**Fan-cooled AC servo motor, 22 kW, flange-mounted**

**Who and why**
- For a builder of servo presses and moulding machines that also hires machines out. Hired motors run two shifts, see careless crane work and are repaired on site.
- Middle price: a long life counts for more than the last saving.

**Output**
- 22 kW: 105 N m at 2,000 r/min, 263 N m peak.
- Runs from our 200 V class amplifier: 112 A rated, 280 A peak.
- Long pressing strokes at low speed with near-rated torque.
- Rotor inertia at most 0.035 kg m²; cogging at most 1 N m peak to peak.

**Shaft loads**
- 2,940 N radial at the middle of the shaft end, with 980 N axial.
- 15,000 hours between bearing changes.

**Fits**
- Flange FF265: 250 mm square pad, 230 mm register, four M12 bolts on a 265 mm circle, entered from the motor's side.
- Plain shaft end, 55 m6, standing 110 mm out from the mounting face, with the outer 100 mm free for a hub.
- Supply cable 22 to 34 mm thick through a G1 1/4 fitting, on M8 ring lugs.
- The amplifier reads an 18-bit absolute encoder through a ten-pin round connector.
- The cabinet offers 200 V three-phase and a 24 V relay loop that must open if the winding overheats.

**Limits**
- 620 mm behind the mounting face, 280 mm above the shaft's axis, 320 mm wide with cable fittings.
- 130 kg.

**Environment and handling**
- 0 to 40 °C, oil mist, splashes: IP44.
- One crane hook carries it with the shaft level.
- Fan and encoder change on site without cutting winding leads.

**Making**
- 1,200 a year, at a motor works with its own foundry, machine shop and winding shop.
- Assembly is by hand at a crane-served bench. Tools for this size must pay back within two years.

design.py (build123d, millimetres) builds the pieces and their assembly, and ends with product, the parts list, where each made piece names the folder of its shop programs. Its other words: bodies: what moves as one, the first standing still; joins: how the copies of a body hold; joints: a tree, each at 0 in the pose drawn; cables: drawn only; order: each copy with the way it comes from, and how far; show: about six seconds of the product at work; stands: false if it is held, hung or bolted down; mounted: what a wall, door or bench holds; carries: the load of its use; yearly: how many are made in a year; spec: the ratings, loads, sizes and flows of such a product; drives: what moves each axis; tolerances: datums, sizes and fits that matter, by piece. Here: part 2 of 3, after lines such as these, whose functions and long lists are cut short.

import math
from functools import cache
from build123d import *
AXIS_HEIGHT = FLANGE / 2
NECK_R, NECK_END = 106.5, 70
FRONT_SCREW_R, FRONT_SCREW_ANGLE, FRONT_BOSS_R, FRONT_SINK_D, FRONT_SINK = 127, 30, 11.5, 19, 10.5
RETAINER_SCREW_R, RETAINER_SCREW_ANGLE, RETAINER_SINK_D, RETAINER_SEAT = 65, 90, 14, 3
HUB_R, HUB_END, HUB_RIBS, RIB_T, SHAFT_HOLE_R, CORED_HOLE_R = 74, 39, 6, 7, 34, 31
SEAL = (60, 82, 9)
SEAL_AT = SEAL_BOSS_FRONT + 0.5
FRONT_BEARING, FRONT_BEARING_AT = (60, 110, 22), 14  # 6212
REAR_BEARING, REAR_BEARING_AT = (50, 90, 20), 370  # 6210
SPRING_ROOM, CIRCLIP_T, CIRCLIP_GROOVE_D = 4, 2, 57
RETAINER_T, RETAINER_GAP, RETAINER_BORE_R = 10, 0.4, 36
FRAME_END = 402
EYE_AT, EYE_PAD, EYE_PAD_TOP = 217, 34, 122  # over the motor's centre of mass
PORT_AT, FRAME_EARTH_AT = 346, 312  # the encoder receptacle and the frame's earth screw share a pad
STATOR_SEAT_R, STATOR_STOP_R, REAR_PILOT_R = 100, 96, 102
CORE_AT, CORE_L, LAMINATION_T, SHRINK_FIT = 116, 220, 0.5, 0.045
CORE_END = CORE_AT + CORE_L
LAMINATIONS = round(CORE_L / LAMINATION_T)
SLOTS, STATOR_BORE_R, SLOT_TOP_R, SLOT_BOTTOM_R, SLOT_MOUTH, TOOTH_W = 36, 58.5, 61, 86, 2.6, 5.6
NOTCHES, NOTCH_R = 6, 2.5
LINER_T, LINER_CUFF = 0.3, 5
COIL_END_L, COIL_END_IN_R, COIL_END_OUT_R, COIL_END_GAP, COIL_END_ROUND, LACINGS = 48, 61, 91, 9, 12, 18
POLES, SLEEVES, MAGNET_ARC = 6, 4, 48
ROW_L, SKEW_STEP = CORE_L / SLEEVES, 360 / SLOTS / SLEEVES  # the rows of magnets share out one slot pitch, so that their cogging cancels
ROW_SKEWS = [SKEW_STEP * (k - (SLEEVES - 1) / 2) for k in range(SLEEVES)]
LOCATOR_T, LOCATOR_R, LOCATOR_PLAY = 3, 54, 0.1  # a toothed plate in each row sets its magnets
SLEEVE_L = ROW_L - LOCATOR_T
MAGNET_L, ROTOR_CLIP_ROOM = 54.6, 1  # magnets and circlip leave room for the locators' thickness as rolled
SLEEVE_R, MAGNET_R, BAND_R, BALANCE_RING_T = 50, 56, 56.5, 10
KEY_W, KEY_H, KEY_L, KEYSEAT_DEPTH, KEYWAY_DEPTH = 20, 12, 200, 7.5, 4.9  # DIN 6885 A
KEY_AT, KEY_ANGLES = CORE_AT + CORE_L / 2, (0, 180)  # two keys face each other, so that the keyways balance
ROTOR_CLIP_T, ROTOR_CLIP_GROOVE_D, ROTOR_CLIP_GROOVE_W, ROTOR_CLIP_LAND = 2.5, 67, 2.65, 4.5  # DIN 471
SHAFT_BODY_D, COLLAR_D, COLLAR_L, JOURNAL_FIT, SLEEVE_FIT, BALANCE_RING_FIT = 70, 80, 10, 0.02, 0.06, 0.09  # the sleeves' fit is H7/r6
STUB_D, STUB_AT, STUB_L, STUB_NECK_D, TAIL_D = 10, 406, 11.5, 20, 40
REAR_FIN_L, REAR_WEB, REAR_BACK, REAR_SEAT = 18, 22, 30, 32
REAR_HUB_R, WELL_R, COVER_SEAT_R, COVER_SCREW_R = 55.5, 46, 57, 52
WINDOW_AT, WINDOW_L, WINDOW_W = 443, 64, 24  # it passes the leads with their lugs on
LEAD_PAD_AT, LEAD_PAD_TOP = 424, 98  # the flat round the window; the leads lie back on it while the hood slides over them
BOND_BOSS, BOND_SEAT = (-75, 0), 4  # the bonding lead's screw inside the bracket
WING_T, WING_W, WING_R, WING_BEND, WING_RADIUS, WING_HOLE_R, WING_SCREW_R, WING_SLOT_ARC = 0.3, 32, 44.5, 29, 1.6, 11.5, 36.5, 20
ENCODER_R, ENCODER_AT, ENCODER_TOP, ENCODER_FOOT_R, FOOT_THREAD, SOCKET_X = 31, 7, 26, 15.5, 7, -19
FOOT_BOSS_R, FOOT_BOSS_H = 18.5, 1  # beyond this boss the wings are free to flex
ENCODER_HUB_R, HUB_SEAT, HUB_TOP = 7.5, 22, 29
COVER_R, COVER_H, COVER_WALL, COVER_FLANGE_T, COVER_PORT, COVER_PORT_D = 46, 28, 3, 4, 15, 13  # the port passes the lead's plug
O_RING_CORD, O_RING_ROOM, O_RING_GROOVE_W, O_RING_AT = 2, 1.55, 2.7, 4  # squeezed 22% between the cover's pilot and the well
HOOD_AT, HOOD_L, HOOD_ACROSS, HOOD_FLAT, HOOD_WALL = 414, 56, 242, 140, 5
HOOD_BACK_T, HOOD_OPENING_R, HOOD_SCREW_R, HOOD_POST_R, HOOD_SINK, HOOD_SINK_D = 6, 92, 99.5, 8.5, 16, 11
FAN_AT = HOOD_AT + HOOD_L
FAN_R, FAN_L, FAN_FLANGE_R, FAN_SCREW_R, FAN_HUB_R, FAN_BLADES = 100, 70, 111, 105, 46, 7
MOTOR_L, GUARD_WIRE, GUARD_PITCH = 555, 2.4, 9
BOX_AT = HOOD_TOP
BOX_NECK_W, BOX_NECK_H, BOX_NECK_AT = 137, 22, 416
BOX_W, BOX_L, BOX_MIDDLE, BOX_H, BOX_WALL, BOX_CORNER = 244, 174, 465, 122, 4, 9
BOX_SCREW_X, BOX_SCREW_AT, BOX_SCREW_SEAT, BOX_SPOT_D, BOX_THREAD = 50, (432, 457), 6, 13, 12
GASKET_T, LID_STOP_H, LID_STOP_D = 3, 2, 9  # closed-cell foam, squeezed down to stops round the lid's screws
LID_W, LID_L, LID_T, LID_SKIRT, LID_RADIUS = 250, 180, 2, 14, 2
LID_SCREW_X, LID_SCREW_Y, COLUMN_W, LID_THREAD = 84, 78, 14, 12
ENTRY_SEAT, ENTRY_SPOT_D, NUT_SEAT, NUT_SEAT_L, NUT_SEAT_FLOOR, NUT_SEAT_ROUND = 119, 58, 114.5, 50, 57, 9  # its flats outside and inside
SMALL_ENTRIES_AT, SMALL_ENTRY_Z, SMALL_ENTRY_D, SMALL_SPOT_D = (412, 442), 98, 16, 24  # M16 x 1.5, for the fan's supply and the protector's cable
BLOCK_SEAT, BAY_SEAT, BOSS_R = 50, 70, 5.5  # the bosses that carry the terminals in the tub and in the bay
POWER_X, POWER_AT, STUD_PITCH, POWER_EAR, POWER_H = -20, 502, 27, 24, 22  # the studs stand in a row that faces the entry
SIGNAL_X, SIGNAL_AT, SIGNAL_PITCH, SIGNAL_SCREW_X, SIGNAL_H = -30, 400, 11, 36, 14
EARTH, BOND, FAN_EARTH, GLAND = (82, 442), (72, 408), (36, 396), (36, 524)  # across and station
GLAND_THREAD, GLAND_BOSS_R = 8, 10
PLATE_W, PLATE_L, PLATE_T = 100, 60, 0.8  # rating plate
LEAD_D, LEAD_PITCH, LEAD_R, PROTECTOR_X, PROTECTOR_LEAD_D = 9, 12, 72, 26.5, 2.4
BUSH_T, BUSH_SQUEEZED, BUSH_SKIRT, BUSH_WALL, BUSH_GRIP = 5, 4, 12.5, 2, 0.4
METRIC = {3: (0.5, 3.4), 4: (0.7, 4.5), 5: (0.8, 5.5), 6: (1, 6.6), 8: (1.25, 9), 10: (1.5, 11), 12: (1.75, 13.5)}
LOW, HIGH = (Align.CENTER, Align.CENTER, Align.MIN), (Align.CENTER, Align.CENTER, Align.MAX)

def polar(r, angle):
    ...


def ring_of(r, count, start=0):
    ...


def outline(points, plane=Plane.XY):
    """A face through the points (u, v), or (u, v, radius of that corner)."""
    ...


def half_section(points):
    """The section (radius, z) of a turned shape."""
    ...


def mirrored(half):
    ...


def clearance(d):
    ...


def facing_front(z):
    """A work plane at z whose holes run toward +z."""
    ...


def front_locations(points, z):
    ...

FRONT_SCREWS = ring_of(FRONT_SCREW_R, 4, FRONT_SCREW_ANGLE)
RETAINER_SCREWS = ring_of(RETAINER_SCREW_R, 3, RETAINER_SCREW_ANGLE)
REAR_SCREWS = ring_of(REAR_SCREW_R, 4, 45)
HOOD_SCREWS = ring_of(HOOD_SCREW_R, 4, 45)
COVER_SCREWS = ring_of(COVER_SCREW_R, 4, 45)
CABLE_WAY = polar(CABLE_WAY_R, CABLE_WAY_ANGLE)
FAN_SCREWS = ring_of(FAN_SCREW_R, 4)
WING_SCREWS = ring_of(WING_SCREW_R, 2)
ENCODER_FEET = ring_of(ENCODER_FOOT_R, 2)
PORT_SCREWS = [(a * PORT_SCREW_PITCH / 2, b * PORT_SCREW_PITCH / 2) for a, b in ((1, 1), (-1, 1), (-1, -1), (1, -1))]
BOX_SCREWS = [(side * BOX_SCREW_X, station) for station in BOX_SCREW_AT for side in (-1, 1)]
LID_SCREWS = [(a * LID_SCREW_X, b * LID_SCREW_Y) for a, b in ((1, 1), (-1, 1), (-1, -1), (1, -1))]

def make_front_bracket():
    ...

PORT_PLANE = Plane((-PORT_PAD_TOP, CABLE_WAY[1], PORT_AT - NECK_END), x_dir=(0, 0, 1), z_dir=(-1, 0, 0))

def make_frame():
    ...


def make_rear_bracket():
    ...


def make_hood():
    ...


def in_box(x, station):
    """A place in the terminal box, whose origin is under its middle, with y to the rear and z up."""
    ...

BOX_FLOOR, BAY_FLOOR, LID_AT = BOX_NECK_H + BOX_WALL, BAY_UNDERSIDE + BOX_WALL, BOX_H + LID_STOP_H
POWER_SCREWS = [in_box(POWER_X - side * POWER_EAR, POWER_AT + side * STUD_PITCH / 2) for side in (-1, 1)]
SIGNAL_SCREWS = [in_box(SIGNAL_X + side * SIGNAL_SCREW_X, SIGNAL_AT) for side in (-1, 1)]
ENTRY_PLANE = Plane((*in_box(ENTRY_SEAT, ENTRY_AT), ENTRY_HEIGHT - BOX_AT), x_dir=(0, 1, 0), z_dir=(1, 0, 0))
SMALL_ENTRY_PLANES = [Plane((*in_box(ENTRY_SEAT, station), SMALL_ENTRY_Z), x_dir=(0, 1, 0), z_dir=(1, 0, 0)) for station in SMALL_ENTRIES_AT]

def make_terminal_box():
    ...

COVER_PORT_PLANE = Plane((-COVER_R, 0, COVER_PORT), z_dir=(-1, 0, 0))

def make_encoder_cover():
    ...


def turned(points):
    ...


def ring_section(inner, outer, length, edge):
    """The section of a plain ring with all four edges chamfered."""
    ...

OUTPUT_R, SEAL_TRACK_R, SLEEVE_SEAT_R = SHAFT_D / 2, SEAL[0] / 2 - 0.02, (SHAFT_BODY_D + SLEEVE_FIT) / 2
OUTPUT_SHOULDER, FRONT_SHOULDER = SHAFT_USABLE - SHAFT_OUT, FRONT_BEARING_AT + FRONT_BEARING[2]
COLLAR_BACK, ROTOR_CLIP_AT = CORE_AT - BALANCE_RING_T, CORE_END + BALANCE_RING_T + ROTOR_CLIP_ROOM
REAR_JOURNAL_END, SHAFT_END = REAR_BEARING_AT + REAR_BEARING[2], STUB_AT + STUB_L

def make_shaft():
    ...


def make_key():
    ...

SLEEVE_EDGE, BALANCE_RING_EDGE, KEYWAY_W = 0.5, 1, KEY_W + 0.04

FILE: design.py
BALANCE_RING_BORE_R, BALANCE_HOLES, BALANCE_THREAD = SLEEVE_SEAT_R - BALANCE_RING_FIT / 2, ring_of(46, 12), 8


def make_rotor_sleeve():
    with BuildPart() as sleeve:
        revolve(half_section(ring_section(SHAFT_BODY_D / 2, SLEEVE_R, SLEEVE_L, SLEEVE_EDGE)), Axis.Z)
        Box(SHAFT_BODY_D + 2 * KEYWAY_DEPTH, KEYWAY_W, SLEEVE_L, align=LOW, mode=Mode.SUBTRACT)
    return sleeve.part


LOCATOR_NOTCHES = [-ROW_SKEWS[1], 2 * 360 / POLES - ROW_SKEWS[0]]  # from a pole's middle: one pair for the inner rows, one for the outer


def locator_plan():
    """Its teeth stand between the magnets. Either pair of notches goes on the keys, either face first, which gives the four steps of the skew."""
    half_gap = (360 / POLES - MAGNET_ARC) / 2
    root, tip = [(x, y - LOCATOR_PLAY) for x, y in (polar(r, half_gap) for r in (SLEEVE_R - 1, LOCATOR_R))]
    tooth = outline(mirrored([root, (*tip, 1)]))
    with BuildSketch() as plan:
        Circle(SLEEVE_R - LOCATOR_PLAY)
        with PolarLocations(0, POLES, 180 / POLES):
            add(tooth)
        Circle(SHAFT_BODY_D / 2 + 2 * LOCATOR_PLAY, mode=Mode.SUBTRACT)
        for angle in LOCATOR_NOTCHES:
            Rectangle(SHAFT_BODY_D + 2 * KEYWAY_DEPTH, KEY_W + 2 * LOCATOR_PLAY, rotation=angle, mode=Mode.SUBTRACT)
    return plan.sketch


def make_magnet_locator():
    with BuildPart() as locator:
        extrude(locator_plan(), amount=LOCATOR_T)
    return locator.part


def make_balance_ring():
    with BuildPart() as ring:
        revolve(half_section(ring_section(BALANCE_RING_BORE_R, MAGNET_R, BALANCE_RING_T, BALANCE_RING_EDGE)), Axis.Z)
        with Locations(*BALANCE_HOLES):
            Hole(BALANCE_THREAD / 2)  # M8, for the 3 g set screws that each rotor needs on the balancing machine: up to 530 g mm a ring
    return ring.part


def make_magnet():
    glue, gap = 0.03, (ROW_L - MAGNET_L) / 2
    with BuildPart() as magnet:
        revolve(half_section([(SLEEVE_R + glue, gap), (MAGNET_R, gap), (MAGNET_R, ROW_L - gap), (SLEEVE_R + glue, ROW_L - gap)]), Axis.Z, MAGNET_ARC)
    return magnet.part


def make_band():
    lap = BALANCE_RING_T / 2
    return turned([(MAGNET_R, -lap), (BAND_R, -lap), (BAND_R, CORE_L + lap), (MAGNET_R, CORE_L + lap)])


RETAINER_NOSE = HUB_END + RETAINER_GAP - FRONT_SHOULDER
RETAINER_L, RETAINER_NOSE_R = RETAINER_NOSE + RETAINER_T, FRONT_BEARING[1] / 2 - 0.05
RETAINER_OUTSIDE = [(RETAINER_NOSE_R - 0.5, 0), (RETAINER_NOSE_R, 0.5), (RETAINER_NOSE_R, RETAINER_NOSE, 0.8), (HUB_R - 0.5, RETAINER_NOSE), (HUB_R, RETAINER_NOSE + 0.5)]
RETAINER_INSIDE = [(50, 0), (49.5, 0.5), (49.5, 4, 0.8), (RETAINER_BORE_R + 0.5, 4), (RETAINER_BORE_R, 4.5)]


def make_bearing_retainer():
    with BuildPart() as retainer:
        revolve(half_section([*RETAINER_OUTSIDE, (HUB_R, RETAINER_L), (RETAINER_BORE_R, RETAINER_L), *reversed(RETAINER_INSIDE)]), Axis.Z)
        with Locations(*RETAINER_SCREWS):
            Hole(6 / 2)
    return retainer.part


# ---------------------------------------------------------------- Stator

LAMINATION_R = STATOR_SEAT_R + SHRINK_FIT


def slot_side(r):
    """Half a slot's width at r, between teeth of even width."""
    half_pitch = math.pi / SLOTS
    return r * math.tan(half_pitch) - TOOTH_W / 2 / math.cos(half_pitch)


SLOT_BODY = [(SLOT_TOP_R - 1.5, SLOT_MOUTH / 2), (SLOT_TOP_R, slot_side(SLOT_TOP_R)), (SLOT_BOTTOM_R, slot_side(SLOT_BOTTOM_R), 2.5)]
SLOT = mirrored([(STATOR_BORE_R - 1, SLOT_MOUTH / 2), *SLOT_BODY])
COIL_SIDE = mirrored([(SLOT_TOP_R + 1, slot_side(SLOT_TOP_R + 1) - LINER_T), (SLOT_BOTTOM_R - LINER_T, slot_side(SLOT_BOTTOM_R - LINER_T) - LINER_T, 2.5 - LINER_T)])
NOTCH_PLACES = ring_of(LAMINATION_R + 0.5, NOTCHES)  # they clock the stack on the stacking bars


def make_lamination():
    slot = outline(SLOT)
    with BuildPart() as lamination:
        with BuildSketch():
            Circle(LAMINATION_R)
            Circle(STATOR_BORE_R, mode=Mode.SUBTRACT)
            with PolarLocations(0, SLOTS):
                add(slot, mode=Mode.SUBTRACT)
            with Locations(*NOTCH_PLACES):
                Circle(NOTCH_R, mode=Mode.SUBTRACT)
        extrude(amount=LAMINATION_T)
    return lamination.part


def make_slot_liners():
    """A liner closed by its wedge, in every slot; the 36 liners and 36 wedges are drawn as one piece"""
    liner = outline(mirrored(SLOT_BODY)) - outline(COIL_SIDE)
    with BuildPart() as liners:
        with BuildSketch(Plane.XY.offset(-LINER_CUFF)):
            with PolarLocations(0, SLOTS):
                add(liner)
        extrude(amount=CORE_L + 2 * LINER_CUFF)
    return liners.part


def coil_end(start, grow=0):
    """The section of the coil ends' bundle, from the level start on."""
    inner, outer, low, high, radius = COIL_END_IN_R - grow, COIL_END_OUT_R + grow, start - grow, start + COIL_END_L - COIL_END_GAP + grow, COIL_END_ROUND + grow
    return half_section([(inner, low, radius), (outer, low, radius), (outer, high, radius), (inner, high, radius)])


def make_winding():
    """Six poles, double layer, star, 12 turns of three 1.2 mm wires a coil over 5 slots, in 6 parallel paths; the wires are drawn as bundles"""
    side, run = outline(COIL_SIDE), COIL_END_GAP + COIL_END_ROUND
    with BuildPart() as winding:
        with BuildSketch(Plane.XY.offset(-run)):
            with PolarLocations(0, SLOTS):
                add(side)
        extrude(amount=CORE_L + 2 * run)
        for start in (-COIL_END_L, CORE_L + COIL_END_GAP):
            revolve(coil_end(start), Axis.Z)
    return winding.part


LACING_ARC, PROTECTOR_ANGLE, PROTECTOR_R, PROTECTOR_SIZE = 3, 55, (COIL_END_IN_R + COIL_END_OUT_R) / 2, (7, 18, 4)


def make_lacing():
    with BuildPart() as lacing:
        revolve(coil_end(0, 0.4) - coil_end(0), Axis.Z, LACING_ARC)
    return lacing.part


def make_protector():
    with BuildPart() as protector:
        Box(*PROTECTOR_SIZE, align=LOW)
        fillet(protector.edges().filter_by(Axis.Y), 1.2)
    return protector.part


# ---------------------------------------------------------------- Bearings, seal and clips

BALLS, BALL_SHARE, RING_SHARE = 10, 0.3, 0.15  # ball and ring thickness, as shares of outside less bore


def make_inner_ring(size):
    bore, outside, width = size
    with BuildPart() as ring:
        revolve(half_section(ring_section(bore / 2, bore / 2 + RING_SHARE * (outside - bore), width, width / 20)), Axis.Z)
        with Locations((0, 0, width / 2)):
            Torus((bore + outside) / 4, BALL_SHARE * (outside - bore) / 2 + 0.03, mode=Mode.SUBTRACT)
    return ring.part


def make_outer_ring(size):
    """The balls and shields are drawn in one with it, and without their cage"""
    bore, outside, width = size
    land, lip, edge = outside / 2 - RING_SHARE * (outside - bore), bore / 2 + RING_SHARE * (outside - bore) + 0.05, width / 20
    with BuildPart() as ring:
        revolve(half_section(ring_section(land, outside / 2, width, edge)), Axis.Z)
        for z in (edge, width - 1.5 * edge):
            revolve(half_section([(lip, z), (land + edge, z), (land + edge, z + edge / 2), (lip, z + edge / 2)]), Axis.Z)
        with Locations(*[Pos(x, y, width / 2) for x, y in ring_of((bore + outside) / 4, BALLS, 9)]):
            Sphere(BALL_SHARE * (outside - bore) / 2)
    return ring.part


def make_oil_seal():
    lip, case, width = SEAL[0] / 2 - 0.3, SEAL[1] / 2 + 0.1, SEAL[2]
    return turned([(lip + 0.6, 0), (lip + 2.5, 0), (lip + 3, 0.6), (lip + 5.5, 0.6), (lip + 6, 0), (case - 0.6, 0), (case, 0.8), (case, width), (case - 2, width), (case - 2, 2.6),
                   (lip + 3.4, 2.6), (lip + 3.4, width - 1.2), (lip + 1.2, width - 1.2), (lip, width - 3), (lip + 1.6, 2)])


def make_circlip(groove_d, thickness, width, lug):  # DIN 471
    with BuildPart() as clip:
        with BuildSketch():
            with Locations((-width / 5, 0)):
                Circle(groove_d / 2 + 0.8 * width)
            with Locations(*[(groove_d / 2 + 0.45 * lug, side * 0.65 * lug) for side in (-1, 1)]):
                Circle(lug / 2)
                Circle(lug / 5, mode=Mode.SUBTRACT)
            Circle(groove_d / 2, mode=Mode.SUBTRACT)
            Rectangle(groove_d, 0.35 * lug, align=(Align.MIN, Align.CENTER), mode=Mode.SUBTRACT)
        extrude(amount=thickness)
    return clip.part


def make_wave_spring():  # drawn as fitted, 0.1 into both of its seats
    inner, outer, thickness, waves, steps = 37.3, 44.7, 0.76, 4, 48
    rise = SPRING_ROOM + 0.2 - thickness
    levels = [rise * (1 - math.cos(2 * math.pi * waves * k / steps)) / 2 - 0.1 for k in range(steps)]
    rims = [Edge.make_spline([Vector(x, y, z) for (x, y), z in zip(ring_of(r, steps), levels)], periodic=True) for r in (inner, outer)]
    with BuildPart() as spring:
        add(Solid.extrude(Face.make_surface_from_curves(*rims), (0, 0, thickness)))
    return spring.part


# ---------------------------------------------------------------- Encoder

HUB_FOOT, HUB_SOCKET_TOP, HUB_SINK_D, HUB_PLAY = STUB_AT - FRAME_END, SHAFT_END - FRAME_END + 1, 8, 0.03
SOCKET_SIZE, PLUG_SIZE, PLUG_KEY, PLUG_H = (4.3, 13.3, 4.1), (2.8, 10.5), (1, 3), 3  # JST GH, 8 ways


def make_encoder_housing():
    """The fixed part of the encoder, which comes sealed, with its bearings preloaded and its disc and optics aligned."""
    bore, foot = ENCODER_HUB_R + HUB_PLAY, ENCODER_AT + FOOT_BOSS_H
    with BuildPart() as housing:
        revolve(half_section([(bore, ENCODER_AT), (FOOT_BOSS_R, ENCODER_AT), (FOOT_BOSS_R, foot), (ENCODER_R, foot, 0.5), (ENCODER_R, ENCODER_TOP, 1.5), (bore, ENCODER_TOP)]), Axis.Z)
        with Locations(*front_locations(ENCODER_FEET, ENCODER_AT)):
            Hole(3 / 2, FOOT_THREAD + 1)
        with Locations((SOCKET_X, 0, ENCODER_TOP)):
            Box(*SOCKET_SIZE, align=LOW)
        with Locations((SOCKET_X, 0, ENCODER_TOP + 1)):
            Box(*PLUG_SIZE, SOCKET_SIZE[2], align=LOW, mode=Mode.SUBTRACT)
            with Locations((PLUG_SIZE[0] / 2, 0)):
                Box(*PLUG_KEY, SOCKET_SIZE[2], align=LOW, mode=Mode.SUBTRACT)
    return housing.part


def make_encoder_hub():
    """The encoder's hollow shaft, which one central screw draws onto the motor's stub."""
    socket = [(clearance(4), HUB_SOCKET_TOP), (STUB_D / 2, HUB_SOCKET_TOP), (STUB_D / 2, HUB_FOOT + 0.5), (STUB_D / 2 + 0.5, HUB_FOOT)]
    with BuildPart() as hub:
        revolve(half_section([(ENCODER_HUB_R, HUB_FOOT), (ENCODER_HUB_R, HUB_TOP, 0.5), (clearance(4), HUB_TOP), *socket]), Axis.Z)
        with Locations((0, 0, HUB_TOP)):
            Hole(HUB_SINK_D / 2, HUB_TOP - HUB_SEAT)
    return hub.part


def wing_plan(extra=0):
    """The wing mount seen from above; with extra, each wing lies that much further out, as in the blank."""
    with BuildSketch() as plan:
        Rectangle(2 * (WING_BEND + extra), WING_W)
        for side in (-1, 1):
            with BuildSketch(mode=Mode.PRIVATE) as wing:
                Circle(WING_R)
                Rectangle(2 * WING_R, WING_W, align=(Align.MIN, Align.CENTER), mode=Mode.INTERSECT)
                with BuildLine(mode=Mode.PRIVATE) as arc:
                    CenterArc((0, 0), WING_SCREW_R, -WING_SLOT_ARC / 2, WING_SLOT_ARC)
                SlotArc(arc.edge(), 2 * clearance(4), mode=Mode.SUBTRACT)
            with Locations(Pos(side * extra, 0) * Rot(0, 0, 90 - 90 * side)):
                add(wing.sketch)
        Circle(WING_HOLE_R, mode=Mode.SUBTRACT)
        with Locations(*ENCODER_FEET):
            Circle(clearance(3), mode=Mode.SUBTRACT)
    return plan.sketch


def make_wing_mount():
    t, inner, outer, leg = WING_T, WING_RADIUS, WING_RADIUS + WING_T, WING_BEND
    top = [(WING_R + 1, t), (leg, t, inner), (leg, ENCODER_AT, outer)]
    bottom = [(leg - t, ENCODER_AT - t, inner), (leg - t, 0, outer), (WING_R + 1, 0)]
    half = [*top[::-1], *bottom[::-1]]
    with BuildPart() as mount:
        extrude(half_section([*half, *[(-x, *rest) for x, *rest in reversed(half)]]), amount=WING_W, both=True)
        extrude(wing_plan(), amount=ENCODER_AT, dir=(0, 0, 1), mode=Mode.INTERSECT)
    return mount.part


def make_board_plug():
    with BuildPart() as plug:
        with Locations((0, 0, 1)):
            Box(PLUG_SIZE[0], PLUG_SIZE[1] + 0.04, SOCKET_SIZE[2] - 1 + PLUG_H, align=LOW)
        with Locations((PLUG_SIZE[0] / 2, 0, 1)):
            Box(*PLUG_KEY, SOCKET_SIZE[2] - 1 + PLUG_H, align=LOW)
        with Locations((0, 0, SOCKET_SIZE[2])):
            Box(SOCKET_SIZE[0], 11.3, PLUG_H, align=LOW)
    return plug.part


ENCODER_CABLE_D, RECEPTACLE_T, RECEPTACLE_R, RECEPTACLE_BACK = 4.5, 3, 7.9, 16.5


def make_receptacle():
    """Its back is potted, and the lead leaves it sideways."""
    with BuildPart() as receptacle:
        with BuildSketch():
            RectangleRounded(25.4, 25.4, 3.5)
            with Locations(*PORT_SCREWS):
                Circle(clearance(3), mode=Mode.SUBTRACT)
        extrude(amount=RECEPTACLE_T)
        revolve(half_section([(0, -RECEPTACLE_BACK), (7.4, -RECEPTACLE_BACK), (RECEPTACLE_R, 0.5 - RECEPTACLE_BACK), (RECEPTACLE_R, 12.5), (7.4, 13), (6.6, 13),
                              (6.6, 4), (0, 4)]), Axis.Z)
        with Locations(*[(x, y, 4) for x, y in (*ring_of(4.3, 8, 22.5), *ring_of(1.4, 2))]):
            Cylinder(0.5, 6, align=LOW)
        with Locations((6.4, 0, 4)):
            Box(1.4, 1.6, 8, align=LOW)  # key
    return receptacle.part


def make_cover_grommet():
    """It is threaded on the lead before the plug is crimped; its groove runs from z = -wall to 0."""
    r, inner, wall, lip = COVER_PORT_D / 2 + 0.1, ENCODER_CABLE_D / 2, COVER_WALL + 1, 1.6
    return turned([(r + lip, 2, 1), (r + lip, 0), (r, 0), (r, -wall), (r + lip / 2, -wall), (r, -wall - 2), (inner, -wall - 2), (inner, 2)])


def make_o_ring():  # drawn stretched onto its groove
    with BuildPart() as ring:
        Torus(WELL_R - O_RING_ROOM / 2, O_RING_CORD / 2)
    return ring.part


# ---------------------------------------------------------------- Fan

FAN_THROAT_R, FAN_BASE_T, FAN_PIN_R = FAN_R - 4, 8, 4


def make_fan_housing():
    with BuildPart() as housing:
        revolve(half_section([(FAN_THROAT_R, 0), (FAN_FLANGE_R, 0), (FAN_FLANGE_R, 4), (FAN_R, 4), (FAN_R, FAN_L - 4), (FAN_FLANGE_R, FAN_L - 4), (FAN_FLANGE_R, FAN_L),
                              (FAN_THROAT_R, FAN_L, 3)]), Axis.Z)
        revolve(half_section([(0, 0), (FAN_HUB_R, 0), (FAN_HUB_R, FAN_BASE_T), (FAN_HUB_R - 6, FAN_BASE_T), (FAN_HUB_R - 6, FAN_L - 16), (FAN_PIN_R + 0.03, FAN_L - 16),
                              (FAN_PIN_R + 0.03, FAN_BASE_T), (0, FAN_BASE_T)]), Axis.Z)
        with PolarLocations((FAN_HUB_R + FAN_THROAT_R) / 2, 4, 45):
            Box(FAN_THROAT_R - FAN_HUB_R + 4, 6, FAN_BASE_T, align=LOW)
        with Locations(*FAN_SCREWS):
            Cylinder(5.5, FAN_L, align=LOW)
            Hole(clearance(5))
    return housing.part


def blade_section(r, chord, pitch):
    with BuildSketch(Plane((r, 0, FAN_L / 2 + 1), x_dir=(0, *polar(1, pitch)), z_dir=(1, 0, 0))) as sketch:
        SlotOverall(chord, 2)
    return sketch.sketch


def make_fan_impeller():
    """The impeller on its outer rotor; turning right-handed about z, it blows toward -z."""
    with BuildPart() as blade:
        loft([blade_section(FAN_HUB_R - 3.5, 48, 56), blade_section(FAN_THROAT_R - 6, 68, 34)], ruled=True)
    with BuildPart() as impeller:
        revolve(half_section([(0, FAN_BASE_T + 0.03), (FAN_PIN_R, FAN_BASE_T + 0.03), (FAN_PIN_R, FAN_L - 15.97), (FAN_HUB_R - 5, FAN_L - 15.97), (FAN_HUB_R - 5, FAN_BASE_T + 2),
                              (FAN_HUB_R, FAN_BASE_T + 2), (FAN_HUB_R, FAN_L - 8, 6), (0, FAN_L - 8)]), Axis.Z)
        with PolarLocations(0, FAN_BLADES):
            add(blade.part)
    return impeller.part


def make_fan_guard():
    """Wire rings welded on four flat spokes, which end in eyes."""
    wire = GUARD_WIRE / 2
    rings = MOTOR_L - FAN_AT - FAN_L - wire
    top, knee, foot = rings - wire / 3, FAN_THROAT_R - 2, FAN_SCREW_R - 6
    with BuildPart() as spoke:
        extrude(half_section([(0, top), (knee + 1, top, 3), (foot + 1.5, GUARD_WIRE), (FAN_SCREW_R, GUARD_WIRE), (FAN_SCREW_R, 0), (foot - 0.5, 0, 2),
                              (knee - 1, top - GUARD_WIRE, 1), (0, top - GUARD_WIRE)]), amount=2, both=True)
    with BuildPart() as guard:
        with PolarLocations(0, len(FAN_SCREWS)):
            add(spoke.part)
        with Locations(*FAN_SCREWS):
            Cylinder(5.2, GUARD_WIRE, align=LOW)
            Hole(clearance(5))
        with Locations((0, 0, rings)):
            for r in range(GUARD_PITCH, int(knee), GUARD_PITCH):
                Torus(r, wire, rotation=(0, 0, 45))
        with Locations((0, 0, rings / 2)):
            Torus((knee + foot) / 2 + 0.5, wire, rotation=(0, 0, 45))
    return guard.part


# ---------------------------------------------------------------- In and on the terminal box

LID_FLAT_W, LID_FLAT_L = LID_W - 2 * (LID_T + LID_RADIUS), LID_L - 2 * (LID_T + LID_RADIUS)
SKIRT_SHORT = 1  # each skirt ends this far from the next one's bend


def make_lid():
    t, r = LID_T, LID_RADIUS
    with BuildPart() as lid:
        Box(LID_FLAT_W, LID_FLAT_L, t, align=LOW)
        for plane, flat, length in ((Plane.XZ, LID_FLAT_W / 2, LID_FLAT_L), (Plane.YZ, LID_FLAT_L / 2, LID_FLAT_W)):
            for side in (-1, 1):
                skirt = [(flat - 1, 0), (flat + r, 0, r), (flat + r, t - LID_SKIRT), (flat + r + t, t - LID_SKIRT), (flat + r + t, t, r + t), (flat - 1, t)]
                extrude(outline([(side * u, *rest) for u, *rest in skirt], plane), amount=length / 2 - SKIRT_SHORT, both=True)
        with Locations(*LID_SCREWS):
            Hole(clearance(5))
    return lid.part


def lid_gasket_plan():
    x, y, tab = LID_FLAT_W / 2 - 6, LID_FLAT_L / 2 - 6, LID_SCREW_Y - COLUMN_W / 2 - 1
    near, far = LID_SCREW_X - COLUMN_W / 2 - 1, LID_SCREW_X + COLUMN_W / 2 + 1
    corner = [(x, y, 3), (far, y), (far, tab, 5), (near, tab, 5), (near, y)]
    opening = outline(mirrored([*corner, *[(-x, *rest) for x, *rest in reversed(corner)]]))
    with BuildSketch() as plan:
        RectangleRounded(LID_FLAT_W, LID_FLAT_L, BOX_CORNER - 1)
        add(opening, mode=Mode.SUBTRACT)
        with Locations(*LID_SCREWS):
            Circle(LID_STOP_D / 2 + 0.4, mode=Mode.SUBTRACT)
    return plan.sketch


def make_lid_gasket():
    with BuildPart() as gasket:
        extrude(lid_gasket_plan(), amount=GASKET_T)
    return gasket.part


def make_rating_plate():
    with BuildPart() as plate:
        with BuildSketch():
            RectangleRounded(PLATE_W, PLATE_L, 3)
        extrude(amount=PLATE_T)
    return plate.part


LEAD_XS = [LEAD_PITCH * (k - 1.5) for k in range(4)]  # three phases and the bonding lead


def make_lead_bush():
    """One of two like halves, which are closed round the leads: the flange seals under the box's throat, the skirt lines the bracket's window past its edge."""
    with BuildPart() as bush:
        with BuildSketch():
            SlotOverall(WINDOW_L + BUSH_GRIP, WINDOW_W + BUSH_GRIP)
            SlotOverall(WINDOW_L - 2 * BUSH_WALL, WINDOW_W - 2 * BUSH_WALL, mode=Mode.SUBTRACT)
        extrude(amount=-BUSH_SKIRT)
        fillet(bush.edges().group_by(Axis.Z)[0], 0.8)
        with BuildSketch():
            SlotOverall(WINDOW_L + 2 * BOX_WALL, WINDOW_W + 2 * BOX_WALL)
            with Locations(*[(x, 0) for x in LEAD_XS]):
                Circle(LEAD_D / 2, mode=Mode.SUBTRACT)
            with GridLocations(2 * PROTECTOR_X, 0, 2, 1):
                Circle(PROTECTOR_LEAD_D / 2, mode=Mode.SUBTRACT)
        extrude(amount=BUSH_T)
        split(bisect_by=Plane.XZ, keep=Keep.TOP)
    return bush.part


STUD_XS, SIGNAL_XS = [STUD_PITCH * k for k in (-1, 0, 1)], [SIGNAL_PITCH * k for k in range(-2, 3)]
POWER_EAR_T, SIGNAL_EAR_T, STUD_SUNK, NUT_T, BOLT_HEAD_T = 8, 5, 8, 6.8, 5.3
STUD_L = 26  # a stud takes its base nut, the motor's lug, a 60 mm2 supply lug, two washers and a nut
LUG_T, LUG_REACH, LUG_BARREL_R, LUG_MOUTH = 2, 29, 5.5, 3
SMALL_LUG_T, SMALL_LUG_REACH, SMALL_LUG_BARREL_R, CORE_D = 0.8, 15, 2, 2
WASHER, SMALL_WASHER, WASHER_T, LOCK_WASHER_T = (8.4, 16), (4.3, 9), 1.6, 0.5  # the wave washers are drawn pressed flat


def make_power_stud():
    """Its hexagon head is moulded into the block."""
    return make_hexagon(BOLT_HEAD_T, STUD_SUNK + STUD_L)


def make_power_block():
    ears, stud = [(side * STUD_PITCH / 2, side * POWER_EAR) for side in (-1, 1)], make_power_stud()
    with BuildPart() as block:
        Box(3 * STUD_PITCH + 3, 30, POWER_H, align=LOW)
        with GridLocations(STUD_PITCH, 0, 4, 1):
            Box(3, 30, POWER_H + STUD_L, align=LOW)  # barriers
        with Locations(*[Pos(x, 0) * facing_front(POWER_H - STUD_SUNK) for x in STUD_XS]):
            add(stud, mode=Mode.SUBTRACT)
        with Locations(*[(x, y / 2) for x, y in ears]):
            Box(14, POWER_EAR + 14, POWER_EAR_T, align=LOW)
        with Locations(*ears):
            Hole(clearance(5))
    return block.part


def make_signal_block():
    with BuildPart() as block:
        Box(2 * SIGNAL_SCREW_X + 10, 18, SIGNAL_EAR_T, align=LOW)
        Box(5 * SIGNAL_PITCH + 2, 18, SIGNAL_H, align=LOW)
        with GridLocations(SIGNAL_PITCH, 0, 6, 1):
            Box(2, 18, SIGNAL_H + 6, align=LOW)  # barriers
        with Locations(*[(x, 0, SIGNAL_H) for x in SIGNAL_XS]):
            Cylinder(4, 3, align=LOW)  # the M4 terminal screws
        with Locations(*[(x, 0, SIGNAL_H + 2) for x in SIGNAL_XS]):
            Box(1, 6, 1, align=LOW, mode=Mode.SUBTRACT)
        with GridLocations(2 * SIGNAL_SCREW_X, 0, 2, 1):
            Hole(clearance(4))
    return block.part


def make_lug(d, thickness, reach, barrel_r, wire_d):
    """A ring lug for that thread, whose barrel points to -y."""
    with BuildPart() as lug:
        with BuildSketch():
            Circle(d)
            Rectangle(wire_d, 2 * d + 1, align=(Align.CENTER, Align.MAX))
            Circle(d / 2 + 0.2, mode=Mode.SUBTRACT)
        extrude(amount=thickness)
        with Locations(Pos(0, -reach, barrel_r) * Rot(-90, 0, 0)):
            Cylinder(barrel_r - 0.05, reach - 1.75 * d, align=LOW)
            Cylinder(wire_d / 2, LUG_MOUTH, align=LOW, mode=Mode.SUBTRACT)
    return lug.part


FAN_CABLE_D = 6
ENTRY_THREAD_D, ENTRY_PITCH, ENTRY_THREAD, ENTRY_NUT_T = 41.9, 25.4 / 11, 15, 6  # G1 1/4


def make_gland(d, thread, flats, length, cable_d, plugged=False):
    """The installer's glands come closed by a sealing plug, which is drawn in one with them"""
    end = [(0, length), (0, length - 3), (cable_d / 2, length - 3)] if plugged else [(cable_d / 2, length)]
    with BuildPart() as gland:
        revolve(half_section([(cable_d / 2, -thread), (d / 2, -thread), (d / 2, 5.5), (flats / 2 - 0.1, 5.5), (flats / 2 + 0.4, length - 5), (d / 2, length), *end]), Axis.Z)
        for z, height in ((0, 3.5), (5.5, length - 11.5)):
            with BuildSketch(Plane.XY.offset(z)):
                RegularPolygon(flats / 2, 6, major_radius=False)
                Circle(cable_d / 2, mode=Mode.SUBTRACT)
            extrude(amount=height)
    return gland.part


def make_entry_nut():
    with BuildPart() as nut:
        with BuildSketch():
            Circle(NUT_SEAT_L / 2)
            Circle(ENTRY_THREAD_D / 2, mode=Mode.SUBTRACT)
            with PolarLocations(NUT_SEAT_L / 2, 6):
                Rectangle(3, 5, mode=Mode.SUBTRACT)  # for a hook spanner
        extrude(amount=ENTRY_NUT_T)
    return nut.part


# ---------------------------------------------------------------- Fasteners

CAP_HEADS = {3: (5.5, 2.5), 4: (7, 3), 5: (8.5, 4), 6: (10, 5), 10: (16, 8)}  # ISO 4762: head, key
PAN_HEADS = {3: (5.6, 2.4), 4: (8, 3.1), 5: (9.5, 3.7)}  # ISO 7045: head, height
EYE_THREAD = 20


def shank(d, length):
    tip = min(0.12 * d, 0.6)
    return [(0, -length), (d / 2 - tip, -length), (d / 2, tip - length), (d / 2, 0)]

def make_cap_screw(d, length):
    head, key = CAP_HEADS[d]
    with BuildPart() as screw:
        revolve(half_section([*shank(d, length), (head / 2, 0), (head / 2, 0.9 * d), (head / 2 - 0.09 * d, d), (0, d)]), Axis.Z)
        with BuildSketch(Plane.XY.offset(d)):
            RegularPolygon(key / 2, 6, major_radius=False)
        extrude(amount=-0.55 * d, mode=Mode.SUBTRACT)
    return screw.part


def make_pan_screw(d, length):
    head, height = PAN_HEADS[d]
    with BuildPart() as screw:
        revolve(half_section([*shank(d, length), (head / 2, 0), (head / 2, height, 0.55 * height), (0, height)]), Axis.Z)
        with Locations((0, 0, height)), PolarLocations(0, 2, 0, 180):
            Box(0.45 * head, 0.18 * d, 0.55 * height, align=HIGH, mode=Mode.SUBTRACT)
    return screw.part


def make_hexagon(height, length=0):
    """An M8 nut, or with a length an M8 bolt."""
    with BuildPart() as piece:
        with BuildSketch():
            RegularPolygon(13 / 2, 6, major_radius=False)
        extrude(amount=height)
        revolve(half_section([(0, 0), (6.5, 0), (7.6, 0.8), (7.6, height - 0.8), (6.5, height), (0, height)]), Axis.Z, mode=Mode.INTERSECT)
        if length:
            revolve(half_section([*shank(8, length), (0, 0)]), Axis.Z)
        else:
            Hole(8 / 2)
    return piece.part


def make_washer(bore, outside, thickness):
    return turned([(bore / 2, 0), (outside / 2, 0), (outside / 2, thickness), (bore / 2, thickness)])


def make_eyebolt():  # DIN 580, M12
    with BuildPart() as eyebolt:
        revolve(half_section([*shank(12, EYE_THREAD), (15, 0), (15, 3, 1.5), (5, 9.5), (0, 9.5)]), Axis.Z)
        with Locations(Pos(0, 0, 26.5) * Rot(0, 90, 0)):
            Torus(21, 6, rotation=(0, 0, 180))
    return eyebolt.part


# ---------------------------------------------------------------- Assembly

MOTOR = Location(Plane((0, 0, AXIS_HEIGHT), x_dir=(-1, 0, 0), z_dir=(0, 1, 0)))
BOX = Pos(0, BOX_MIDDLE, AXIS_HEIGHT + BOX_AT)
FLIP = Rot(180, 0, 0)
COVER_AT = FRAME_END + REAR_SEAT
SOCKET_AT = FRAME_END + ENCODER_TOP
COIL_FACE = CORE_END + COIL_END_L
BUSH_DROP = (BUSH_T - BUSH_SQUEEZED) / 2  # the bush is drawn at its free thickness, evenly into both seats; the lid's gasket likewise, into the rim
ROWS_AT = [CORE_AT + k * ROW_L for k in range(SLEEVES)]
STUDS_AT, STUD_SEAT = [POWER_AT + x for x in STUD_XS], BLOCK_SEAT + POWER_H
LUG_SEAT = STUD_SEAT + NUT_T  # the lugs are clamped between two brass nuts, so that no contact pressure passes through the block
BOND_TURN, BOND_LEAN = math.degrees(math.atan2(WINDOW_AT - BOND[1], LEAD_XS[3] - BOND[0])), 5  # where the bonding lead's two lugs point
LACING_ANGLES = [180 / SLOTS - LACING_ARC / 2 + 360 * k / LACINGS for k in range(LACINGS)]
LACING_PLACES = [*((CORE_AT - COIL_END_L, a) for a in LACING_ANGLES), *((CORE_END + COIL_END_GAP, a) for a in LACING_ANGLES if not 40 < a < 110)]


def at(station, x=0, y=0):
    """A place on the motor, in the axes of the pieces that lie on its axis."""
    return MOTOR * Pos(x, y, station)


def boxed(x, station, z):
    return BOX * Pos(*in_box(x, station), z)


def locator_place(row):
    """Each locator lies at its row's inner end, on the keys; those of the rear rows are turned over."""
    clocking = Rot(0, 0, -LOCATOR_NOTCHES[row in (0, SLEEVES - 1)])
    return at(ROWS_AT[row] + SLEEVE_L) * clocking if row < SLEEVES / 2 else at(ROWS_AT[row] + LOCATOR_T) * FLIP * clocking


PORT = at(NECK_END) * Location(PORT_PLANE)
# Lugs: three phases, then the bonding lead in the box and in the rear bracket. The installer's earth wires go under the last two sets of washers.
LUG_PLACES = [*[boxed(POWER_X, station, LUG_SEAT) * Rot(0, 0, -90) for station in STUDS_AT], boxed(*BOND, BAY_SEAT) * Rot(0, 0, BOND_TURN + 90),
              at(FRAME_END + BOND_SEAT, *BOND_BOSS) * Rot(0, 0, -BOND_LEAN) * FLIP]
WASHER_PLACES = [*[place * Pos(0, 0, LUG_T) for place in LUG_PLACES], boxed(*EARTH, BLOCK_SEAT), PORT * Pos(FRAME_EARTH_AT - PORT_AT, 0)]
ON_WASHERS = [place * Pos(0, 0, WASHER_T + LOCK_WASHER_T) for place in WASHER_PLACES]

if __name__ == "__main__":
    lamination, lacing, sleeve, balance_ring, magnet = make_lamination(), make_lacing(), make_rotor_sleeve(), make_balance_ring(), make_magnet()
    key, locator, bush, stud = make_key(), make_magnet_locator(), make_lead_bush(), make_power_stud()
    nut, earth_screw = make_hexagon(NUT_T), make_hexagon(BOLT_HEAD_T, 16)
    lug, small_gland = make_lug(8, LUG_T, LUG_REACH, LUG_BARREL_R, LEAD_D), make_gland(SMALL_ENTRY_D, GLAND_THREAD, 19, 25, 10, plugged=True)
    cap, pan, washer = cache(make_cap_screw), cache(make_pan_screw), cache(make_washer)
    assembly = Compound(children=[
        at(NECK_END) * make_frame(),  # Frame-1
        at(0) * make_front_bracket(),  # Front bracket-1
        at(FRAME_END) * make_rear_bracket(),  # Rear bracket-1
        *[at(FRONT_SINK, *p) * FLIP * cap(10, 80) for p in FRONT_SCREWS],  # Front screw
        *[at(FRAME_END + REAR_FIN_L, *p) * cap(10, 35) for p in REAR_SCREWS],  # Rear screw
        Pos(0, EYE_AT, AXIS_HEIGHT + EYE_PAD_TOP) * make_eyebolt(),  # Eyebolt-1
        *[at(CORE_AT + k * LAMINATION_T) * lamination for k in range(LAMINATIONS)],  # Lamination
        at(CORE_AT) * make_slot_liners(),  # Slot liners-1
        at(CORE_AT) * make_winding(),  # Winding-1
        *[at(station) * Rot(0, 0, angle) * lacing for station, angle in LACING_PLACES],  # Lacing
        at(COIL_FACE) * Rot(0, 0, PROTECTOR_ANGLE) * Pos(PROTECTOR_R, 0) * make_protector(),  # Thermal protector-1
        at(0) * make_shaft(),  # Shaft-1
        *[at(KEY_AT) * Rot(0, 0, angle) * Pos(SHAFT_BODY_D / 2 - KEYSEAT_DEPTH, 0) * key for angle in KEY_ANGLES],  # Key
        *[at(station + LOCATOR_T * (row >= SLEEVES / 2)) * sleeve for row, station in enumerate(ROWS_AT)],  # Rotor sleeve
        *[locator_place(row) * locator for row in range(SLEEVES)],  # Magnet locator
        *[at(station) * balance_ring for station in (COLLAR_BACK, CORE_END)],  # Balance ring
        at(ROTOR_CLIP_AT) * make_circlip(ROTOR_CLIP_GROOVE_D, ROTOR_CLIP_T, 6.6, 8.1),  # Rotor circlip-1
        *[at(station) * Rot(0, 0, 360 * pole / POLES + skew - MAGNET_ARC / 2) * magnet for station, skew in zip(ROWS_AT, ROW_SKEWS) for pole in range(POLES)],  # Magnet
        at(CORE_AT) * make_band(),  # Magnet band-1
        at(FRONT_BEARING_AT) * make_inner_ring(FRONT_BEARING),  # Front bearing inner-1
        at(FRONT_BEARING_AT) * make_outer_ring(FRONT_BEARING),  # Front bearing outer-1
        at(FRONT_BEARING_AT - CIRCLIP_T) * make_circlip(CIRCLIP_GROOVE_D, CIRCLIP_T, 5.8, 7.4),  # Shaft circlip-1
        at(FRONT_SHOULDER) * make_bearing_retainer(),  # Bearing retainer-1
        *[at(RETAINER_SEAT, *p) * FLIP * cap(6, 45) for p in RETAINER_SCREWS],  # Retainer screw
        at(SEAL_AT) * make_oil_seal(),  # Oil seal-1
        at(REAR_BEARING_AT) * make_inner_ring(REAR_BEARING),  # Rear bearing inner-1
        at(REAR_BEARING_AT) * make_outer_ring(REAR_BEARING),  # Rear bearing outer-1
        at(REAR_JOURNAL_END) * make_wave_spring(),  # Wave spring-1
        at(FRAME_END) * make_encoder_housing(),  # Encoder housing-1
        at(FRAME_END) * make_encoder_hub(),  # Encoder hub-1
        at(SOCKET_AT, SOCKET_X) * make_board_plug(),  # Board plug-1
        at(FRAME_END) * make_wing_mount(),  # Wing mount-1
        *[at(FRAME_END + ENCODER_AT - WING_T, *p) * FLIP * pan(3, 6) for p in ENCODER_FEET],  # Housing screw
        *[at(FRAME_END + WING_T, *p) * pan(4, 8) for p in WING_SCREWS],  # Wing screw
        at(FRAME_END + HUB_SEAT) * cap(4, 16),  # Hub screw-1
        at(COVER_AT - O_RING_AT) * make_o_ring(),  # Cover O-ring-1
        at(COVER_AT) * make_encoder_cover(),  # Encoder cover-1
        *[at(COVER_AT + COVER_FLANGE_T, *p) * cap(4, 12) for p in COVER_SCREWS],  # Cover screw
        at(COVER_AT, 0.7) * Location(COVER_PORT_PLANE) * make_cover_grommet(),  # Cover grommet-1
        PORT * make_receptacle(),  # Encoder receptacle-1
        *[PORT * Pos(x, y, RECEPTACLE_T) * cap(3, 10) for x, y in PORT_SCREWS],  # Receptacle screw
        at(HOOD_AT) * make_hood(),  # Hood-1
        *[at(FAN_AT - HOOD_SINK, *p) * cap(6, 30) for p in HOOD_SCREWS],  # Hood screw
        at(FAN_AT) * make_fan_housing(),  # Fan housing-1
        at(FAN_AT) * make_fan_impeller(),  # Fan impeller-1
        at(FAN_AT + FAN_L) * make_fan_guard(),  # Fan guard-1
        *[at(FAN_AT + FAN_L + GUARD_WIRE, *p) * cap(5, 80) for p in FAN_SCREWS],  # Fan screw
        *[boxed(0, WINDOW_AT, LEAD_PAD_TOP - BOX_AT - BUSH_DROP) * Rot(0, 0, turn) * bush for turn in (0, 180)],  # Lead bush
        BOX * make_terminal_box(),  # Terminal box-1
        *[boxed(*p, BOX_SCREW_SEAT) * cap(6, 16) for p in BOX_SCREWS],  # Box screw
        boxed(POWER_X, POWER_AT, BLOCK_SEAT) * Rot(0, 0, 90) * make_power_block(),  # Power block-1
        *[BOX * Pos(x, y, BLOCK_SEAT + POWER_EAR_T) * cap(5, 16) for x, y in POWER_SCREWS],  # Power block screw
        *[boxed(POWER_X, station, STUD_SEAT - STUD_SUNK) * Rot(0, 0, 90) * FLIP * stud for station in STUDS_AT],  # Power stud
        *[boxed(POWER_X, station, STUD_SEAT) * nut for station in STUDS_AT],  # Base nut
        *[place * lug for place in LUG_PLACES],  # Lug
        *[place * washer(*WASHER, WASHER_T) for place in WASHER_PLACES],  # Washer
        *[place * Pos(0, 0, WASHER_T) * washer(*WASHER, LOCK_WASHER_T) for place in WASHER_PLACES],  # Lock washer
        *[place * nut for place in ON_WASHERS[:3]],  # Terminal nut
        *[place * earth_screw for place in ON_WASHERS[3:]],  # Earth screw
        boxed(SIGNAL_X, SIGNAL_AT, BAY_SEAT) * make_signal_block(),  # Signal block-1
        *[BOX * Pos(x, y, BAY_SEAT + SIGNAL_EAR_T) * cap(4, 12) for x, y in SIGNAL_SCREWS],  # Signal block screw
        boxed(*FAN_EARTH, BAY_SEAT) * Rot(0, 0, 180) * make_lug(4, SMALL_LUG_T, SMALL_LUG_REACH, SMALL_LUG_BARREL_R, CORE_D),  # Fan earth lug-1
        boxed(*FAN_EARTH, BAY_SEAT + SMALL_LUG_T) * washer(*SMALL_WASHER, LOCK_WASHER_T),  # Fan earth washer-1
        boxed(*FAN_EARTH, BAY_SEAT + SMALL_LUG_T + LOCK_WASHER_T) * pan(4, 8),  # Fan earth screw-1
        boxed(*GLAND, BOX_NECK_H) * FLIP * make_gland(12, GLAND_THREAD, 15, 22, FAN_CABLE_D),  # Fan gland-1
        BOX * Location(ENTRY_PLANE) * make_gland(ENTRY_THREAD_D, ENTRY_THREAD, 48, 38, 34, plugged=True),  # Entry gland-1
        BOX * Location(ENTRY_PLANE) * Pos(0, 0, NUT_SEAT - ENTRY_SEAT - ENTRY_NUT_T) * make_entry_nut(),  # Entry nut-1
        *[BOX * Location(plane) * small_gland for plane in SMALL_ENTRY_PLANES],  # Small gland
        BOX * Pos(0, 0, LID_AT - GASKET_T) * make_lid_gasket(),  # Lid gasket-1
        BOX * Pos(0, 0, LID_AT) * make_lid(),  # Lid-1
        BOX * Pos(0, 0, LID_AT + LID_T) * make_rating_plate(),  # Rating plate-1
        *[BOX * Pos(x, y, LID_AT + LID_T) * pan(5, 12) for x, y in LID_SCREWS],  # Lid screw
    ])


# ---------------------------------------------------------------- Cables

FORWARD, REARWARD, UP, DOWN, LEFT, RIGHT = [0, -1, 0], [0, 1, 0], [0, 0, 1], [0, 0, -1], [-1, 0, 0], [1, 0, 0]
LEAD_BEND, WIRE_BEND = 28, 9  # bend radii
LEAD_LOW, LEAD_RISE, LOOP_PITCH = 38, 18, 17  # the level of the lowest lead in the box, and the steps up and out to the next


def way(x, station, height, direction):
    """A point of a cable: x to the right, as seen from the shaft."""
    return ["frame", [x, station, AXIS_HEIGHT + height], direction]


def box_way(x, station, z, direction):
    return way(x, station, BOX_AT + z, direction)


def lug_way(place, sense):
    """Where a lead enters (1) or leaves (-1) the lug at that place."""
    plane = Plane(place * Pos(0, LUG_MOUTH - LUG_REACH, LUG_BARREL_R))
    return ["frame", list(plane.origin), list(plane.y_dir * sense)]


def up_the_duct(x):
    return [way(x, WINDOW_AT - LEAD_BEND, LEAD_R, REARWARD), way(x, WINDOW_AT, LEAD_R + LEAD_BEND, UP)]


def phase_lead(k):
    """The three leads loop round the left of the box, one inside another, and leave its right side to the supply."""
    x, low, turn_x = LEAD_XS[k], LEAD_LOW + k * LEAD_RISE, POWER_X - LUG_REACH + LUG_MOUTH - k * LOOP_PITCH
    start, end = Vector(turn_x, WINDOW_AT, low), Vector(turn_x, STUDS_AT[k], LUG_SEAT + LUG_BARREL_R)
    across, out = (end - start).normalized(), Vector(-LEAD_BEND, 0, 0)
    loop = [box_way(*start, LEFT), box_way(*(start + out + across * LEAD_BEND), list(across)), box_way(*(end + out - across * LEAD_BEND), list(across)), box_way(*end, RIGHT)]
    return [way(x, COIL_FACE, LEAD_R, REARWARD), *up_the_duct(x), box_way(x, WINDOW_AT, low - LEAD_BEND, UP), box_way(x - LEAD_BEND, WINDOW_AT, low, LEFT),
            *(loop if k else loop[1:2]), lug_way(LUG_PLACES[k], 1)]


def bonding_lead():
    x, level, (dx, dy) = LEAD_XS[3], BAY_SEAT + LUG_BARREL_R, polar(1, BOND_TURN + 180)
    return [lug_way(LUG_PLACES[4], -1), way(x + 22, COIL_FACE + 9, LEAD_R - 9, [-5, 1, 1]), way(x, WINDOW_AT - 27, LEAD_R - 3, [-1, 6, 1]), up_the_duct(x)[1],
            box_way(x, WINDOW_AT, level - LEAD_BEND, UP), box_way(x + LEAD_BEND * dx, WINDOW_AT + LEAD_BEND * dy, level, [dx, dy, 0]), lug_way(LUG_PLACES[3], 1)]


def onto_terminal(k):
    """The last bow of a wire that comes from the rear, down onto that terminal screw."""
    x, top = SIGNAL_X + SIGNAL_XS[k], BAY_SEAT + SIGNAL_H + 3
    return [box_way(x, SIGNAL_AT + WIRE_BEND, top + WIRE_BEND, FORWARD), box_way(x, SIGNAL_AT, top, DOWN)]


def protector_lead(k):
    """One lead passes at each end of the bush; both climb the box's front wall."""
    x, front, over = (2 * k - 1) * PROTECTOR_X, WINDOW_AT - 14 + 4 * k, LEAD_R + 10
    start = (Rot(0, 0, PROTECTOR_ANGLE) * Pos(PROTECTOR_R, 8 * k - 4)).position
    crossing = [way(-PROTECTOR_X, COIL_FACE + 16, over, RIGHT), way(PROTECTOR_X - 12, COIL_FACE + 16, over, RIGHT)] * k
    return [way(-start.X, COIL_FACE + PROTECTOR_SIZE[2], start.Y, REARWARD), *crossing, way(x, WINDOW_AT - 18, over - 3, REARWARD), way(x, WINDOW_AT, LEAD_PAD_TOP, UP),
            box_way(x, WINDOW_AT, -8, UP), box_way(x, front, BOX_FLOOR, UP), box_way(SIGNAL_X + SIGNAL_XS[k], front, BAY_SEAT + 12, UP), *onto_terminal(k)]


FAN_RUN, FAN_SPLIT = BAY_FLOOR + 6, WINDOW_AT  # the level at which the fan's cable runs forward, and the station where its sheath ends
FAN_CABLE = [way(*GLAND, math.sqrt(FAN_R ** 2 - GLAND[0] ** 2), UP), box_way(*GLAND, FAN_RUN - 20, UP), box_way(GLAND[0], GLAND[1] - 20, FAN_RUN, FORWARD),
             box_way(GLAND[0], FAN_SPLIT, FAN_RUN, FORWARD)]
FAN_CORES = [[box_way(GLAND[0] - 1, FAN_SPLIT, FAN_RUN + CORE_D * (k - 1), FORWARD), box_way(GLAND[0] - 20 + 3 * k, FAN_SPLIT - 16 - k, BAY_SEAT + 1 + 3 * k, [-1, 0, 1]),
              box_way(SIGNAL_X + SIGNAL_XS[k + 2] + 12, FAN_SPLIT - 21 - k, BAY_SEAT + SIGNAL_H + 3 + WIRE_BEND, LEFT), *onto_terminal(k + 2)] for k in range(3)]
FAN_EARTH_CORE = [box_way(GLAND[0] + 1.5, FAN_SPLIT, FAN_RUN, FORWARD), box_way(FAN_EARTH[0], FAN_EARTH[1] + SMALL_LUG_REACH - LUG_MOUTH, BAY_SEAT + SMALL_LUG_BARREL_R, FORWARD)]
COVER_EXIT, PLUG_TOP = COVER_AT + COVER_PORT, SOCKET_AT + SOCKET_SIZE[2] + PLUG_H
WAY_X, WAY_HEIGHT = -CABLE_WAY[0], CABLE_WAY[1]
ENCODER_CABLE = [way(-SOCKET_X, PLUG_TOP, 0, REARWARD), way(COVER_EXIT - PLUG_TOP - SOCKET_X, COVER_EXIT, 0, RIGHT), way(COVER_R + 5, COVER_EXIT, 0, RIGHT),
                 way(WAY_X - 10, COVER_EXIT, WAY_HEIGHT + 12, [5, 0, -6]), way(WAY_X, COVER_EXIT - 16, WAY_HEIGHT, FORWARD), way(WAY_X, PORT_AT + RECEPTACLE_R, WAY_HEIGHT, FORWARD)]


# ---------------------------------------------------------------- Product

GREY, DARK, SCREW_GREY = "#8b909b paint", "#5b5d66 paint", "#7b7f88 paint"


def copies(name, count):
    return [f"{name}-{k + 1}" for k in range(count)]


def made(name, material, finish, **more):
    return {name: {"folder": name.lower().replace(" ", "_"), "material": material, "finish": finish, **more}}


def bought(name, what, material, finish, grams, **more):
    return {name: {"bought": what, "material": material, "finish": finish, "grams": grams, **more}}


def put(names, direction, travel):
    return {"put": [names] if isinstance(names, str) else names, "from": direction, "travel": travel}


def wound(names, how="wound"):
    return {"put": [names] if isinstance(names, str) else names, "in_place": how}


def group(name, first, *steps):
    return {"group": name, "steps": [{"put": [first]}, *steps]}


def threaded(d, place, low, high, male=True, pitch=None):
    return {"male": male, "d": d, "pitch": pitch or METRIC[d][0], "from": [*place, low], "to": [*place, high]}


def held_to(limits, r, z):
    """A round seat whose limits count from its nominal size, the nearest whole diameter."""
    return {"at": [0, r, z], "size": [round(round(2 * r) + limit - 2 * r, 3) for limit in limits]}


def outward(k):
    """The way from which that magnet is set down."""
    x, y = polar(1, 360 * k / POLES + ROW_SKEWS[k // POLES])
    return [-x, 0, y]


def row_steps(row):
    steps = [put(name, REARWARD, SHAFT_END - ROWS_AT[row] + 2) for name in (SLEEVE_COPIES[row], LOCATORS[row])]
    return steps if row < SLEEVES / 2 else steps[::-1]


def screwed_down(k, direction, travel):
    """The washers at that terminal, and its earth screw."""
    return [put(name, direction, travel) for name in (f"Washer-{k}", f"Lock washer-{k}", f"Earth screw-{k - 3}")]


STACK, SLEEVE_COPIES, MAGNETS, LACES = copies("Lamination", LAMINATIONS), copies("Rotor sleeve", SLEEVES), copies("Magnet", SLEEVES * POLES), copies("Lacing", len(LACING_PLACES))
LOCATORS, ENCODER = copies("Magnet locator", SLEEVES), ["Encoder housing-1", "Encoder hub-1"]
FRONT_RINGS, REAR_RINGS = ["Front bearing inner-1", "Front bearing outer-1"], ["Rear bearing inner-1", "Rear bearing outer-1"]
FRONT_UNIT, REAR_UNIT = "deep groove ball bearing 6212-2Z C3, 60 x 110 x 22", "deep groove ball bearing 6210-2Z C3, 50 x 90 x 20"
FAN_UNIT = "axial fan motor with impeller 200 x 70, three-phase 200 V 40 W 0.3 A, four-core lead with its earth core bonded to the housing"
POWER_UNIT = "stud terminal block 3 x M8, brass studs moulded in, 600 V 150 A"
ENCODER_UNIT = "absolute hollow-shaft encoder 62 x 10, 18 bits, turn counter with protected 3.6 V battery input, RS-422, 5 V 0.1 A"

product = {
    "name": "22 kW fan-cooled AC servo motor",
    "yearly": 1200,
    "pieces": {
        **made("Frame", "cast iron", GREY),
        **made("Front bracket", "cast iron", GREY),
        **made("Rear bracket", "cast iron", GREY),
        **made("Bearing retainer", "mild steel S235", "blackened steel"),
        **made("Shaft", "steel C45", "steel"),
        **made("Rotor sleeve", "mild steel S235", "steel"),
        **made("Magnet locator", "mild steel S235", "steel"),
        **made("Balance ring", "stainless steel 303", "stainless steel"),  # not magnetic, and tight on the shaft when hot
        **made("Lamination", "electrical steel M400-50A", "steel"),
        **made("Wing mount", "stainless spring steel 301", "stainless steel"),
        **made("Encoder cover", "aluminium A356", "aluminium"),
        **made("Hood", "aluminium A356", DARK),
        **made("Terminal box", "aluminium A356", DARK),
        **made("Lid gasket", "foam", "black rubber"),
        **made("Lead bush", "silicone", "black rubber"),
        **made("Lid", "steel DC01", DARK),
        **made("Rating plate", "aluminium 5052-H32", "aluminium"),
        **bought("Winding", "enamelled copper wire 1.2 mm, class F, wound as a three-phase stator winding 200 V 112 A", "copper", "copper", 9700),
        **bought("Slot liners", "aramid paper slot liners 0.3 mm with wedges, class F, set of 36", "card", "#e8dcae plastic", 190, flexible=True),
        **bought("Lacing", "glass lacing tape 4 x 0.4", "fabric", "white fabric", 0.4),
        **bought("Thermal protector", "bimetal thermal protector 145 C, normally closed, 24 V 1 A", "steel", "white plastic", 2),
        **bought("Magnet", f"NdFeB arc magnet N38UH, R56 x R50 x {MAGNET_L}, 48 degrees", "steel", "nickel", 110),
        **bought("Magnet band", "aramid banding tape in epoxy, wound 0.5 mm thick", "fabric", "#b99a45 fabric", 55),
        **bought("Key", "parallel key DIN 6885 A 20 x 12 x 200", "steel", "steel", 368),
        **bought("Front bearing inner", FRONT_UNIT, "steel", "steel", 240),
        **bought("Front bearing outer", FRONT_UNIT, "steel", "steel", 550),
        **bought("Rear bearing inner", REAR_UNIT, "steel", "steel", 140),
        **bought("Rear bearing outer", REAR_UNIT, "steel", "steel", 320),
        **bought("Shaft circlip", "circlip DIN 471 60 x 2", "spring steel", "blackened steel", 13, flexible=True),
        **bought("Rotor circlip", "circlip DIN 471 70 x 2.5", "spring steel", "blackened steel", 22, flexible=True),
        **bought("Wave spring", "wave spring washer 74.6 x 89.4 x 0.76, free height 6.4, 230 N at 4", "spring steel", "blackened steel", 11, flexible=True),
        **bought("Oil seal", "radial shaft seal NBR 60 x 82 x 9", "rubber NBR", "#2c2926 rubber", 35),
